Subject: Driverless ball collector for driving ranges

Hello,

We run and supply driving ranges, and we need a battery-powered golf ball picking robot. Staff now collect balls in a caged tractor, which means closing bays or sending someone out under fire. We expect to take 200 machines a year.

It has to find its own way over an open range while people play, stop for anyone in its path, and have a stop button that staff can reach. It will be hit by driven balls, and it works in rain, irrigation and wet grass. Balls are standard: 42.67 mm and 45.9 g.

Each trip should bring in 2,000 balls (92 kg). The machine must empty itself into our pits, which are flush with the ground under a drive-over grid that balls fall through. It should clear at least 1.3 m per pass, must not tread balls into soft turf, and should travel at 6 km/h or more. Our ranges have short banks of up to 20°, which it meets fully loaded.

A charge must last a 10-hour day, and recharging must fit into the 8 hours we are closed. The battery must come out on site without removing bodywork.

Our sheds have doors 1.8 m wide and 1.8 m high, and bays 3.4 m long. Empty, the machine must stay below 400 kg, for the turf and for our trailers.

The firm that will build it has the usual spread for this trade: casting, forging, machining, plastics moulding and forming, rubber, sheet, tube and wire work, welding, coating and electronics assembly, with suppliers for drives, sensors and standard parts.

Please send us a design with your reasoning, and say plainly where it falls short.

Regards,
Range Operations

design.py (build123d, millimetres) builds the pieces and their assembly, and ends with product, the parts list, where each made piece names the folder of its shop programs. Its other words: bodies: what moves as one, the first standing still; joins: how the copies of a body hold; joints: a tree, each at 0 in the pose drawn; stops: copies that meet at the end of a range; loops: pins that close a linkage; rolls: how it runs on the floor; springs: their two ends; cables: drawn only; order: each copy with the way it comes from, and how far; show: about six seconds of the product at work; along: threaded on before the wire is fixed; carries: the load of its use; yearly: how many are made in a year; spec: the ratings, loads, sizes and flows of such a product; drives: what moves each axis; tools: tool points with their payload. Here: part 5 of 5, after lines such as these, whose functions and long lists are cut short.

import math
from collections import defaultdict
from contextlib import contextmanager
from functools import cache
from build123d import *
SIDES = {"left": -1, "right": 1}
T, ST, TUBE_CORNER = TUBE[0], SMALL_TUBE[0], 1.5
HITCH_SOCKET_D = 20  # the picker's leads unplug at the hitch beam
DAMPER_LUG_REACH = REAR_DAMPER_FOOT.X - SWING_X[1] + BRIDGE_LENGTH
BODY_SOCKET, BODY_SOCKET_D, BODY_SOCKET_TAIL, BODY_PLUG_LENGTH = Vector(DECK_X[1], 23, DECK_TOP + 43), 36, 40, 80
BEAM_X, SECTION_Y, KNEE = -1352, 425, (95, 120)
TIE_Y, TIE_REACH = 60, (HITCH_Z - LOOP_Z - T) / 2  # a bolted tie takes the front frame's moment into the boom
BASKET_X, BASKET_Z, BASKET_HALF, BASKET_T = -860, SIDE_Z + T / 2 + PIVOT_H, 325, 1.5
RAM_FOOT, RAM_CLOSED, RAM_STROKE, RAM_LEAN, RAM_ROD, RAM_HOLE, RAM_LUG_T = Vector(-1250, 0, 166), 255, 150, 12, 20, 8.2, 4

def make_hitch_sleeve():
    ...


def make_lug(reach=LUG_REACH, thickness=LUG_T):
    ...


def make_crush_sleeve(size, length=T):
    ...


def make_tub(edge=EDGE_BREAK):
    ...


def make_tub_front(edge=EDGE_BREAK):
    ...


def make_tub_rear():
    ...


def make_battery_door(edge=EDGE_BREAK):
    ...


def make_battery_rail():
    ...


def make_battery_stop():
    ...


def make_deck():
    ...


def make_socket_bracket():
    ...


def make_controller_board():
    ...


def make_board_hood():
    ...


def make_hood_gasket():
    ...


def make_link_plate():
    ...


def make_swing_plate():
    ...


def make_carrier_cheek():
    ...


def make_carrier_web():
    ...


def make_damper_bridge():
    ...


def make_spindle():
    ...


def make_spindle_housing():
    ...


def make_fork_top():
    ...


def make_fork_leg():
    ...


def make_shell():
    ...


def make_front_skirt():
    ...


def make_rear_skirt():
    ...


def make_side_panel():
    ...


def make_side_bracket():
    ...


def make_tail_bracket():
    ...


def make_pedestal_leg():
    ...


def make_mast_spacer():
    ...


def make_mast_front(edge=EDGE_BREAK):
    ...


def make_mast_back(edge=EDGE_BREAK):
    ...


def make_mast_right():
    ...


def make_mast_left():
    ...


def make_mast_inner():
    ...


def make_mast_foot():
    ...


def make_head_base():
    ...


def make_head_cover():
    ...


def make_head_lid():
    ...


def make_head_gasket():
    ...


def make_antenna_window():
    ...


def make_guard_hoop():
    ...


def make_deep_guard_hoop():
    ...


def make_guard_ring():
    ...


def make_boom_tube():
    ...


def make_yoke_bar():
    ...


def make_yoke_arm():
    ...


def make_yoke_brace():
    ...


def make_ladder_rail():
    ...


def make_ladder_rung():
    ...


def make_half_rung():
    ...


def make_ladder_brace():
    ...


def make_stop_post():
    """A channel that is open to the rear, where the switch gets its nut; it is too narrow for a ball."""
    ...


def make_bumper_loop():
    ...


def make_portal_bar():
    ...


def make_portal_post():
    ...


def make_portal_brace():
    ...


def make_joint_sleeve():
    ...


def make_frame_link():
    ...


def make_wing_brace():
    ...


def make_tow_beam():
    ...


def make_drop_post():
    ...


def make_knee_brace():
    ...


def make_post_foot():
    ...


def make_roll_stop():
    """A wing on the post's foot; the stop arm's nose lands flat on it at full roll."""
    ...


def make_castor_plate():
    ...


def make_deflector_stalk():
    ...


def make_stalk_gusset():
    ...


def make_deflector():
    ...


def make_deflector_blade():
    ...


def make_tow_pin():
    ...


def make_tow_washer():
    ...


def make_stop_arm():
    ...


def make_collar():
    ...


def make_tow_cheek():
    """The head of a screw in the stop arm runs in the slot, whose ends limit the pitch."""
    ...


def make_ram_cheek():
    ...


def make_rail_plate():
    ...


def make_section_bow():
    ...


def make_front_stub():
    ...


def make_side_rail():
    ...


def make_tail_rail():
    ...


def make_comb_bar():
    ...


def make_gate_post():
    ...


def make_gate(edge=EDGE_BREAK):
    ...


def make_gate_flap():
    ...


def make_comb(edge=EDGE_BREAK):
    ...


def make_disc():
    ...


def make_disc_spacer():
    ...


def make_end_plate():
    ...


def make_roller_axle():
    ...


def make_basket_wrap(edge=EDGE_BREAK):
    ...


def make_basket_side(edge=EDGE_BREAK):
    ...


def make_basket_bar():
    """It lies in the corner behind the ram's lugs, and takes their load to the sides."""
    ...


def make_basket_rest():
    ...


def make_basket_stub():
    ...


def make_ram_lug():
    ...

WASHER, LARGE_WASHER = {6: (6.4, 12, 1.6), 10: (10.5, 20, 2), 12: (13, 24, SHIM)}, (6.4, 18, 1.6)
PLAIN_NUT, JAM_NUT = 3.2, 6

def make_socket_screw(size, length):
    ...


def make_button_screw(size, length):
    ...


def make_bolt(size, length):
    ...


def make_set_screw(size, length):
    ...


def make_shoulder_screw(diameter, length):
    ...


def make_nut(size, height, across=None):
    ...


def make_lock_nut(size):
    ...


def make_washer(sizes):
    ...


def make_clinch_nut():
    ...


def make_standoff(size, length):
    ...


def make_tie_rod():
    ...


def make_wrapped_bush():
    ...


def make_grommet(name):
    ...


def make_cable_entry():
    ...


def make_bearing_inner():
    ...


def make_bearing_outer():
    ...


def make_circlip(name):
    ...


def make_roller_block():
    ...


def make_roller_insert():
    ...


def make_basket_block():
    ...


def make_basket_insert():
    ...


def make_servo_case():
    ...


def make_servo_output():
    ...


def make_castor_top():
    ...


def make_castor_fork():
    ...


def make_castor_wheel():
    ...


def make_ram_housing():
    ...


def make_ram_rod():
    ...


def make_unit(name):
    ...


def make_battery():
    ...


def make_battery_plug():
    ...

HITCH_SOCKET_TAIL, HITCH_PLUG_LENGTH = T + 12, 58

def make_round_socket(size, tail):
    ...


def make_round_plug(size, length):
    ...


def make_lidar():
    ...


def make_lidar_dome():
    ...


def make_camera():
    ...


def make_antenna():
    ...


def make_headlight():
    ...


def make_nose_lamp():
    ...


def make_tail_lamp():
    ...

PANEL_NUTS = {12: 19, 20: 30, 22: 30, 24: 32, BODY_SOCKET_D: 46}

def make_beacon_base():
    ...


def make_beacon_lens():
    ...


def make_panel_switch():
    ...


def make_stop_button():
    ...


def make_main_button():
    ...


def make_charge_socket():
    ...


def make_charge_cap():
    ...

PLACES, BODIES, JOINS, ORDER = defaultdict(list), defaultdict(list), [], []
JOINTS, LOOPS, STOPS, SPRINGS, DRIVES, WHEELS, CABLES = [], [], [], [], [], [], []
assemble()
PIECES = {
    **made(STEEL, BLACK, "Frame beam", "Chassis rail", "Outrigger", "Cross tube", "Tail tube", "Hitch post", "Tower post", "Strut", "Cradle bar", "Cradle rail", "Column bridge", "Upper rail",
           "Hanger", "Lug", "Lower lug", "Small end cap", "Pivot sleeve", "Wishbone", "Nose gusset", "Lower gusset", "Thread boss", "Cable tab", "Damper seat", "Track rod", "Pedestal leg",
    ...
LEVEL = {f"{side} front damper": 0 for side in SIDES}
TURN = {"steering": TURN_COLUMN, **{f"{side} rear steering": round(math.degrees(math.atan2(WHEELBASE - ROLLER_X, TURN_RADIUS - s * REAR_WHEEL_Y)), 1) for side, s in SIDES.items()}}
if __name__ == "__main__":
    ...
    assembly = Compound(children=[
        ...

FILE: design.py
        *[place * make_link_plate() for place in PLACES["Link plate"]],  # Link plate
        *[place * make_fork_leg() for place in PLACES["Fork leg"]],  # Fork leg
        *[place * make_fork_top() for place in PLACES["Fork top"]],  # Fork top
        *[place * make_socket_screw(8, 35) for place in PLACES["Socket screw M8x35"]],  # Socket screw M8x35
        *[place * make_spindle() for place in PLACES["Spindle"]],  # Spindle
        *[place * make_bolt(8, 25) for place in PLACES["Bolt M8x25"]],  # Bolt M8x25
        *[place * make_bearing_inner() for place in PLACES["Bearing inner"]],  # Bearing inner
        *[place * make_bearing_outer() for place in PLACES["Bearing outer"]],  # Bearing outer
        *[place * make_spindle_housing() for place in PLACES["Spindle housing"]],  # Spindle housing
        *[place * make_circlip("Circlip") for place in PLACES["Circlip"]],  # Circlip
        *[place * make_swing_plate() for place in PLACES["Swing plate"]],  # Swing plate
        *[place * make_carrier_cheek() for place in PLACES["Carrier cheek"]],  # Carrier cheek
        *[place * make_carrier_web() for place in PLACES["Carrier web"]],  # Carrier web
        *[place * make_damper_bridge() for place in PLACES["Damper bridge"]],  # Damper bridge
        *[place * make_lug(DAMPER_LUG_REACH) for place in PLACES["Damper lug"]],  # Damper lug
        *[place * make_servo_case() for place in PLACES["Servo case"]],  # Servo case
        *[place * make_servo_output() for place in PLACES["Servo output"]],  # Servo output
        *[place * make_socket_screw(6, 35) for place in PLACES["Socket screw M6x35"]],  # Socket screw M6x35
        PLACES["Front skirt"][0] * make_front_skirt(),  # Front skirt-1
        PLACES["Rear skirt"][0] * make_rear_skirt(),  # Rear skirt-1
        *[place * make_bolt(6, 55) for place in PLACES["Bolt M6x55"]],  # Bolt M6x55
        *[place * make_washer(LARGE_WASHER) for place in PLACES["Large washer M6"]],  # Large washer M6
        *[place * make_lock_nut(6) for place in PLACES["Lock nut M6"]],  # Lock nut M6
        PLACES["Tub"][0] * make_tub(),  # Tub-1
        *[place * make_clinch_nut() for place in PLACES["Clinch nut M6"]],  # Clinch nut M6
        PLACES["Tub front"][0] * make_tub_front(),  # Tub front-1
        PLACES["Battery stop"][0] * make_battery_stop(),  # Battery stop-1
        *[place * make_battery_rail() for place in PLACES["Battery rail"]],  # Battery rail
        *[place * make_tub_rear() for place in PLACES["Tub rear"]],  # Tub rear
        *[place * make_bolt(8, 30) for place in PLACES["Bolt M8x30"]],  # Bolt M8x30
        *[place * make_side_panel() for place in PLACES["Side panel"]],  # Side panel
        PLACES["Tail lamp"][0] * make_tail_lamp(),  # Tail lamp-1
        PLACES["Deck"][0] * make_deck(),  # Deck-1
        *[place * make_button_screw(5, 16) for place in PLACES["Button screw M5x16"]],  # Button screw M5x16
        PLACES["Socket bracket"][0] * make_socket_bracket(),  # Socket bracket-1
        *[place * make_socket_screw(5, 8) for place in PLACES["Socket screw M5x8"]],  # Socket screw M5x8
        PLACES["Body socket"][0] * make_round_socket(BODY_SOCKET_D, BODY_SOCKET_TAIL),  # Body socket-1
        PLACES["Panel nut M36"][0] * make_nut(36, JAM_NUT, PANEL_NUTS[36]),  # Panel nut M36-1
        PLACES["Computer"][0] * make_unit("Computer"),  # Computer-1
        PLACES["Receiver"][0] * make_unit("Receiver"),  # Receiver-1
        *[place * make_unit("Motor driver") for place in PLACES["Motor driver"]],  # Motor driver
        PLACES["Converter 24 V"][0] * make_unit("Converter 24 V"),  # Converter 24 V-1
        PLACES["Converter 12 V"][0] * make_unit("Converter 12 V"),  # Converter 12 V-1
        PLACES["Contactor"][0] * make_unit("Contactor"),  # Contactor-1
        PLACES["Charge diode"][0] * make_unit("Charge diode"),  # Charge diode-1
        PLACES["Fuse block"][0] * make_unit("Fuse block"),  # Fuse block-1
        *[place * make_socket_screw(5, 10) for place in PLACES["Socket screw M5x10"]],  # Socket screw M5x10
        PLACES["Hood gasket"][0] * make_hood_gasket(),  # Hood gasket-1
        *[place * make_standoff(3, 10) for place in PLACES["Standoff M3x10"]],  # Standoff M3x10
        PLACES["Controller board"][0] * make_controller_board(),  # Controller board-1
        *[place * make_standoff(3, 35) for place in PLACES["Standoff M3x35"]],  # Standoff M3x35
        PLACES["Board hood"][0] * make_board_hood(),  # Board hood-1
        *[place * make_cable_entry() for place in PLACES["Cable entry"]],  # Cable entry
        *[place * make_button_screw(3, 8) for place in PLACES["Sealing screw M3x8"]],  # Sealing screw M3x8
        *[place * make_socket_screw(6, 16) for place in PLACES["Socket screw M6x16"]],  # Socket screw M6x16
        PLACES["Shell"][0] * make_shell(),  # Shell-1
        *[place * make_side_bracket() for place in PLACES["Side bracket"]],  # Side bracket
        PLACES["Tail bracket"][0] * make_tail_bracket(),  # Tail bracket-1
        PLACES["Nose lamp"][0] * make_nose_lamp(),  # Nose lamp-1
        PLACES["Beacon base"][0] * make_beacon_base(),  # Beacon base-1
        PLACES["Beacon lens"][0] * make_beacon_lens(),  # Beacon lens-1
        *[place * make_panel_switch() for place in PLACES["Stop switch"]],  # Stop switch
        *[place * make_stop_button() for place in PLACES["Stop button"]],  # Stop button
        *[place * make_nut(22, JAM_NUT, PANEL_NUTS[22]) for place in PLACES["Panel nut M22"]],  # Panel nut M22
        PLACES["Main switch"][0] * make_panel_switch(),  # Main switch-1
        PLACES["Main button"][0] * make_main_button(),  # Main button-1
        PLACES["Charge socket"][0] * make_charge_socket(),  # Charge socket-1
        PLACES["Panel nut M24"][0] * make_nut(24, JAM_NUT, PANEL_NUTS[24]),  # Panel nut M24-1
        PLACES["Charge cap"][0] * make_charge_cap(),  # Charge cap-1
        *[place * make_pedestal_leg() for place in PLACES["Pedestal leg"]],  # Pedestal leg
        *[place * make_mast_spacer() for place in PLACES["Mast spacer"]],  # Mast spacer
        PLACES["Mast foot"][0] * make_mast_foot(),  # Mast foot-1
        PLACES["Mast front"][0] * make_mast_front(),  # Mast front-1
        PLACES["Mast left"][0] * make_mast_left(),  # Mast left-1
        PLACES["Mast right"][0] * make_mast_right(),  # Mast right-1
        PLACES["Mast inner"][0] * make_mast_inner(),  # Mast inner-1
        PLACES["Mast back"][0] * make_mast_back(),  # Mast back-1
        PLACES["Head base"][0] * make_head_base(),  # Head base-1
        PLACES["Head cover"][0] * make_head_cover(),  # Head cover-1
        *[place * make_grommet("Large grommet") for place in PLACES["Large grommet"]],  # Large grommet
        *[place * make_grommet("Grommet") for place in PLACES["Grommet"]],  # Grommet
        *[place * make_standoff(4, 75) for place in PLACES["Standoff M4x75"]],  # Standoff M4x75
        PLACES["Camera"][0] * make_camera(),  # Camera-1
        *[place * make_button_screw(4, 10) for place in PLACES["Button screw M4x10"]],  # Button screw M4x10
        PLACES["Antenna"][0] * make_antenna(),  # Antenna-1
        *[place * make_button_screw(4, 12) for place in PLACES["Button screw M4x12"]],  # Button screw M4x12
        PLACES["Lidar"][0] * make_lidar(),  # Lidar-1
        PLACES["Lidar dome"][0] * make_lidar_dome(),  # Lidar dome-1
        *[place * make_socket_screw(3, 10) for place in PLACES["Socket screw M3x10"]],  # Socket screw M3x10
        PLACES["Guard ring"][0] * make_guard_ring(),  # Guard ring-1
        PLACES["Guard hoop"][0] * make_guard_hoop(),  # Guard hoop-1
        PLACES["Deep guard hoop"][0] * make_deep_guard_hoop(),  # Deep guard hoop-1
        *[place * make_nut(4, PLAIN_NUT) for place in PLACES["Nut M4"]],  # Nut M4
        *[place * make_headlight() for place in PLACES["Headlight"]],  # Headlight
        *[place * make_nut(12, JAM_NUT, PANEL_NUTS[12]) for place in PLACES["Panel nut M12"]],  # Panel nut M12
        PLACES["Head gasket"][0] * make_head_gasket(),  # Head gasket-1
        PLACES["Head lid"][0] * make_head_lid(),  # Head lid-1
        PLACES["Antenna window"][0] * make_antenna_window(),  # Antenna window-1
        *[place * make_button_screw(4, 12) for place in PLACES["Sealing screw M4x12"]],  # Sealing screw M4x12
        *[place * make_bolt(6, 60) for place in PLACES["Bolt M6x60"]],  # Bolt M6x60
        PLACES["Body plug"][0] * make_round_plug(BODY_SOCKET_D, BODY_PLUG_LENGTH),  # Body plug-1
        PLACES["Battery"][0] * make_battery(),  # Battery-1
        *[place * make_bolt(8, 12) for place in PLACES["Bolt M8x12"]],  # Bolt M8x12
        *[place * make_battery_plug() for place in PLACES["Battery plug"]],  # Battery plug
        PLACES["Battery door"][0] * make_battery_door(),  # Battery door-1
        *[place * make_bolt(6, 10) for place in PLACES["Bolt M6x10"]],  # Bolt M6x10
        PLACES["Boom tube"][0] * make_boom_tube(),  # Boom tube-1
        PLACES["Yoke bar"][0] * make_yoke_bar(),  # Yoke bar-1
        PLACES["Ladder rung"][0] * make_ladder_rung(),  # Ladder rung-1
        *[place * make_yoke_arm() for place in PLACES["Yoke arm"]],  # Yoke arm
        *[place * make_yoke_brace() for place in PLACES["Yoke brace"]],  # Yoke brace
        *[place * make_hitch_sleeve() for place in PLACES["Hitch sleeve"]],  # Hitch sleeve
        *[place * make_half_rung() for place in PLACES["Half rung"]],  # Half rung
        *[place * make_ladder_rail() for place in PLACES["Ladder rail"]],  # Ladder rail
        *[place * make_crush_sleeve(12) for place in PLACES["Crush sleeve M12"]],  # Crush sleeve M12
        *[place * make_ladder_brace() for place in PLACES["Ladder brace"]],  # Ladder brace
        *[place * make_lug(TIE_REACH) for place in PLACES["Tie lug"]],  # Tie lug
        PLACES["Stop post"][0] * make_stop_post(),  # Stop post-1
        PLACES["Long grommet"][0] * make_grommet("Long grommet"),  # Long grommet-1
        PLACES["Stop grommet"][0] * make_grommet("Stop grommet"),  # Stop grommet-1
        *[place * make_portal_bar() for place in PLACES["Portal bar"]],  # Portal bar
        PLACES["Bumper loop"][0] * make_bumper_loop(),  # Bumper loop-1
        PLACES["Castor plate"][0] * make_castor_plate(),  # Castor plate-1
        *[place * make_portal_post() for place in PLACES["Portal post"]],  # Portal post
        *[place * make_frame_link() for place in PLACES["Frame link"]],  # Frame link
        PLACES["Tow beam"][0] * make_tow_beam(),  # Tow beam-1
        PLACES["Deflector stalk"][0] * make_deflector_stalk(),  # Deflector stalk-1
        PLACES["Stalk gusset"][0] * make_stalk_gusset(),  # Stalk gusset-1
        PLACES["Deflector"][0] * make_deflector(),  # Deflector-1
        *[place * make_portal_brace() for place in PLACES["Portal brace"]],  # Portal brace
        *[place * make_joint_sleeve() for place in PLACES["Joint sleeve"]],  # Joint sleeve
        *[place * make_drop_post() for place in PLACES["Drop post"]],  # Drop post
        *[place * make_wing_brace() for place in PLACES["Wing brace"]],  # Wing brace
        *[place * make_knee_brace() for place in PLACES["Knee brace"]],  # Knee brace
        *[place * make_post_foot() for place in PLACES["Post foot"]],  # Post foot
        *[place * make_roll_stop() for place in PLACES["Roll stop"]],  # Roll stop
        *[place * make_wrapped_bush() for place in PLACES["Wrapped bush"]],  # Wrapped bush
        *[place * make_deflector_blade() for place in PLACES["Deflector blade"]],  # Deflector blade
        *[place * make_grommet("Ram grommet") for place in PLACES["Ram grommet"]],  # Ram grommet
        PLACES["Castor top"][0] * make_castor_top(),  # Castor top-1
        PLACES["Castor fork"][0] * make_castor_fork(),  # Castor fork-1
        PLACES["Castor wheel"][0] * make_castor_wheel(),  # Castor wheel-1
        *[place * make_bolt(10, 16) for place in PLACES["Bolt M10x16"]],  # Bolt M10x16
        *[place * make_washer(WASHER[12]) for place in PLACES["Washer M12"]],  # Washer M12
        *[place * make_socket_screw(12, 110) for place in PLACES["Socket screw M12x110"]],  # Socket screw M12x110
        *[place * make_bolt(12, 30) for place in PLACES["Bolt M12x30"]],  # Bolt M12x30
        *[place * make_tow_pin() for place in PLACES["Tow pin"]],  # Tow pin
        *[place * make_stop_arm() for place in PLACES["Stop arm"]],  # Stop arm
        *[place * make_tow_washer() for place in PLACES["Tow washer"]],  # Tow washer
        *[place * make_section_bow() for place in PLACES["Section bow"]],  # Section bow
        *[place * make_front_stub() for place in PLACES["Front stub"]],  # Front stub
        *[place * make_side_rail() for place in PLACES["Side rail"]],  # Side rail
        *[place * make_tail_rail() for place in PLACES["Tail rail"]],  # Tail rail
        *[place * make_ram_cheek() for place in PLACES["Ram cheek"]],  # Ram cheek
        *[place * make_tow_cheek() for place in PLACES["Tow cheek"]],  # Tow cheek
        *[place * make_rail_plate() for place in PLACES["Rail plate"]],  # Rail plate
        *[place * make_crush_sleeve(10) for place in PLACES["Crush sleeve M10"]],  # Crush sleeve M10
        *[place * make_comb_bar() for place in PLACES["Comb bar"]],  # Comb bar
        *[place * make_crush_sleeve(6, ST) for place in PLACES["Short crush sleeve"]],  # Short crush sleeve
        *[place * make_gate_post() for place in PLACES["Gate post"]],  # Gate post
        *[place * make_gate() for place in PLACES["Gate"]],  # Gate
        *[place * make_roller_axle() for place in PLACES["Roller axle"]],  # Roller axle
        *[place * make_end_plate() for place in PLACES["End plate"]],  # End plate
        *[place * make_collar() for place in PLACES["Collar"]],  # Collar
        *[place * make_bolt(6, 45) for place in PLACES["Bolt M6x45"]],  # Bolt M6x45
        *[place * make_tie_rod() for place in PLACES["Tie rod"]],  # Tie rod
        *[place * make_disc() for place in PLACES["Disc"]],  # Disc
        *[place * make_disc_spacer() for place in PLACES["Disc spacer"]],  # Disc spacer
        *[place * make_roller_block() for place in PLACES["Roller block"]],  # Roller block
        *[place * make_roller_insert() for place in PLACES["Roller insert"]],  # Roller insert
        *[place * make_set_screw(6, 5) for place in PLACES["Set screw M6x5"]],  # Set screw M6x5
        *[place * make_bolt(10, 70) for place in PLACES["Bolt M10x70"]],  # Bolt M10x70
        *[place * make_bolt(10, 55) for place in PLACES["Bolt M10x55"]],  # Bolt M10x55
        *[place * make_comb() for place in PLACES["Comb"]],  # Comb
        *[place * make_bolt(6, 40) for place in PLACES["Bolt M6x40"]],  # Bolt M6x40
        *[place * make_ram_housing() for place in PLACES["Ram housing"]],  # Ram housing
        *[place * make_ram_rod() for place in PLACES["Ram rod"]],  # Ram rod
        *[place * make_shoulder_screw(8, 50) for place in PLACES["Shoulder screw 8x50"]],  # Shoulder screw 8x50
        *[place * make_washer(WASHER[6]) for place in PLACES["Washer M6"]],  # Washer M6
        *[place * make_lock_nut(6) for place in PLACES["Pin nut M6"]],  # Pin nut M6
        *[place * make_basket_wrap() for place in PLACES["Basket wrap"]],  # Basket wrap
        *[place * make_basket_bar() for place in PLACES["Basket bar"]],  # Basket bar
        *[place * make_basket_side() for place in PLACES["Basket side"]],  # Basket side
        *[place * make_basket_stub() for place in PLACES["Basket stub"]],  # Basket stub
        *[place * make_ram_lug() for place in PLACES["Ram lug"]],  # Ram lug
        *[place * make_basket_rest() for place in PLACES["Basket rest"]],  # Basket rest
        *[place * make_basket_block() for place in PLACES["Basket block"]],  # Basket block
        *[place * make_basket_insert() for place in PLACES["Basket insert"]],  # Basket insert
        *[place * make_set_screw(4, 4) for place in PLACES["Set screw M4x4"]],  # Set screw M4x4
        *[place * make_bolt(6, 70) for place in PLACES["Bolt M6x70"]],  # Bolt M6x70
        *[place * make_shoulder_screw(8, 30) for place in PLACES["Shoulder screw 8x30"]],  # Shoulder screw 8x30
        *[place * make_gate_flap() for place in PLACES["Gate flap"]],  # Gate flap
        *[place * make_bolt(6, 16) for place in PLACES["Bolt M6x16"]],  # Bolt M6x16
        *[place * make_socket_screw(10, 12) for place in PLACES["Socket screw M10x12"]],  # Socket screw M10x12
        PLACES["Shoulder screw 12x55"][0] * make_shoulder_screw(12, 55),  # Shoulder screw 12x55-1
        PLACES["Shoulder screw 12x60"][0] * make_shoulder_screw(12, 60),  # Shoulder screw 12x60-1
        PLACES["Hitch plug"][0] * make_round_plug(HITCH_SOCKET_D, HITCH_PLUG_LENGTH),  # Hitch plug-1
    ])

product = {
    "name": "Wayrobo WP-1000 golf ball picking robot",
    "yearly": 200,
    "pieces": PIECES,
    "bodies": dict(BODIES),
    "joins": JOINS,
    "joints": JOINTS,
    "loops": LOOPS,
    "stops": STOPS,
    "springs": SPRINGS,
    "drives": DRIVES,
    "rolls": {"along": [-1, 0, 0], "wheels": WHEELS},
    "tools": [{"on": f"Basket wrap-{k + 1}", "at": [BASKET_X - 130, s * SECTION_Y, 150], "payload_kg": 46} for k, s in enumerate(SIDES.values())],
    "carries": [{"on": [f"Basket wrap-{k + 1}"], "newtons": 450} for k in range(len(SIDES))],
    # 51.2 V, 150 A: battery, which the main switch turns on and off, by 35 mm2 leads to the main fuse and the contactor; an 80 A fuse and a pair of 16 mm2 leads to each motor driver,
    # which feeds two hub motors with their encoders (30 A each) and its steering servos (8 A each)
    # 24 V, 15 A: converter to the controller board, which drives the two rams (3.2 A each; their position sensors tell it of a jam, and it then opens the basket again), the contactor's coil,
    # the four wheel brakes (0.4 A each, by way of the drivers' terminals and the motor leads), the beacon, the headlights and the nose and tail lamps
    # 12 V, 10 A: converter to the computer, which feeds the lidar and the camera, and to the receiver, which feeds the antenna
    # Charging, 30 A: socket, diode, fuse, battery. The diode keeps the socket dead, and the charger's pilot contact tells the board to keep the contactor open
    # CAN joins computer, controller board, motor drivers and servos
    # Each cable is drawn as one line for all its cores, without the small plugs at its ends and the ties that bundle it
    # The two stop buttons are in series. Their first contacts cut the contactor's coil and the wheel brakes' supply, so that their springs close them; their second ones cut the rams (6.4 A)
    # From the board to the hitch socket, the front button's four cores run in the two ram leads
    "cables": CABLES,
    "order": ORDER,
    "show": [{"move": {"roll": 900}, "seconds": 2},
             {"move": {**TURN, **LEVEL}, "seconds": 1},
             {"move": {**dict.fromkeys(TURN, 0), **LEVEL}, "seconds": 1},
             {"move": {"left ram": RAM_STROKE, "right ram": RAM_STROKE}, "seconds": 1.5},
             {"move": {"left ram": 0, "right ram": 0}, "seconds": 1}],
    # 5.4 kWh last 10 hours at the working pace of 1 m/s, which takes about 520 W
    "spec": {"size": [2910, 1590, 1580], "grams": 340000, "volts": 51.2, "run_hours": 10,
             "work": [{"drive": "left ram", "by": "motor", "out": "left basket", "travel": 24, "newtons": 60000, "rated": 1500}]},
}
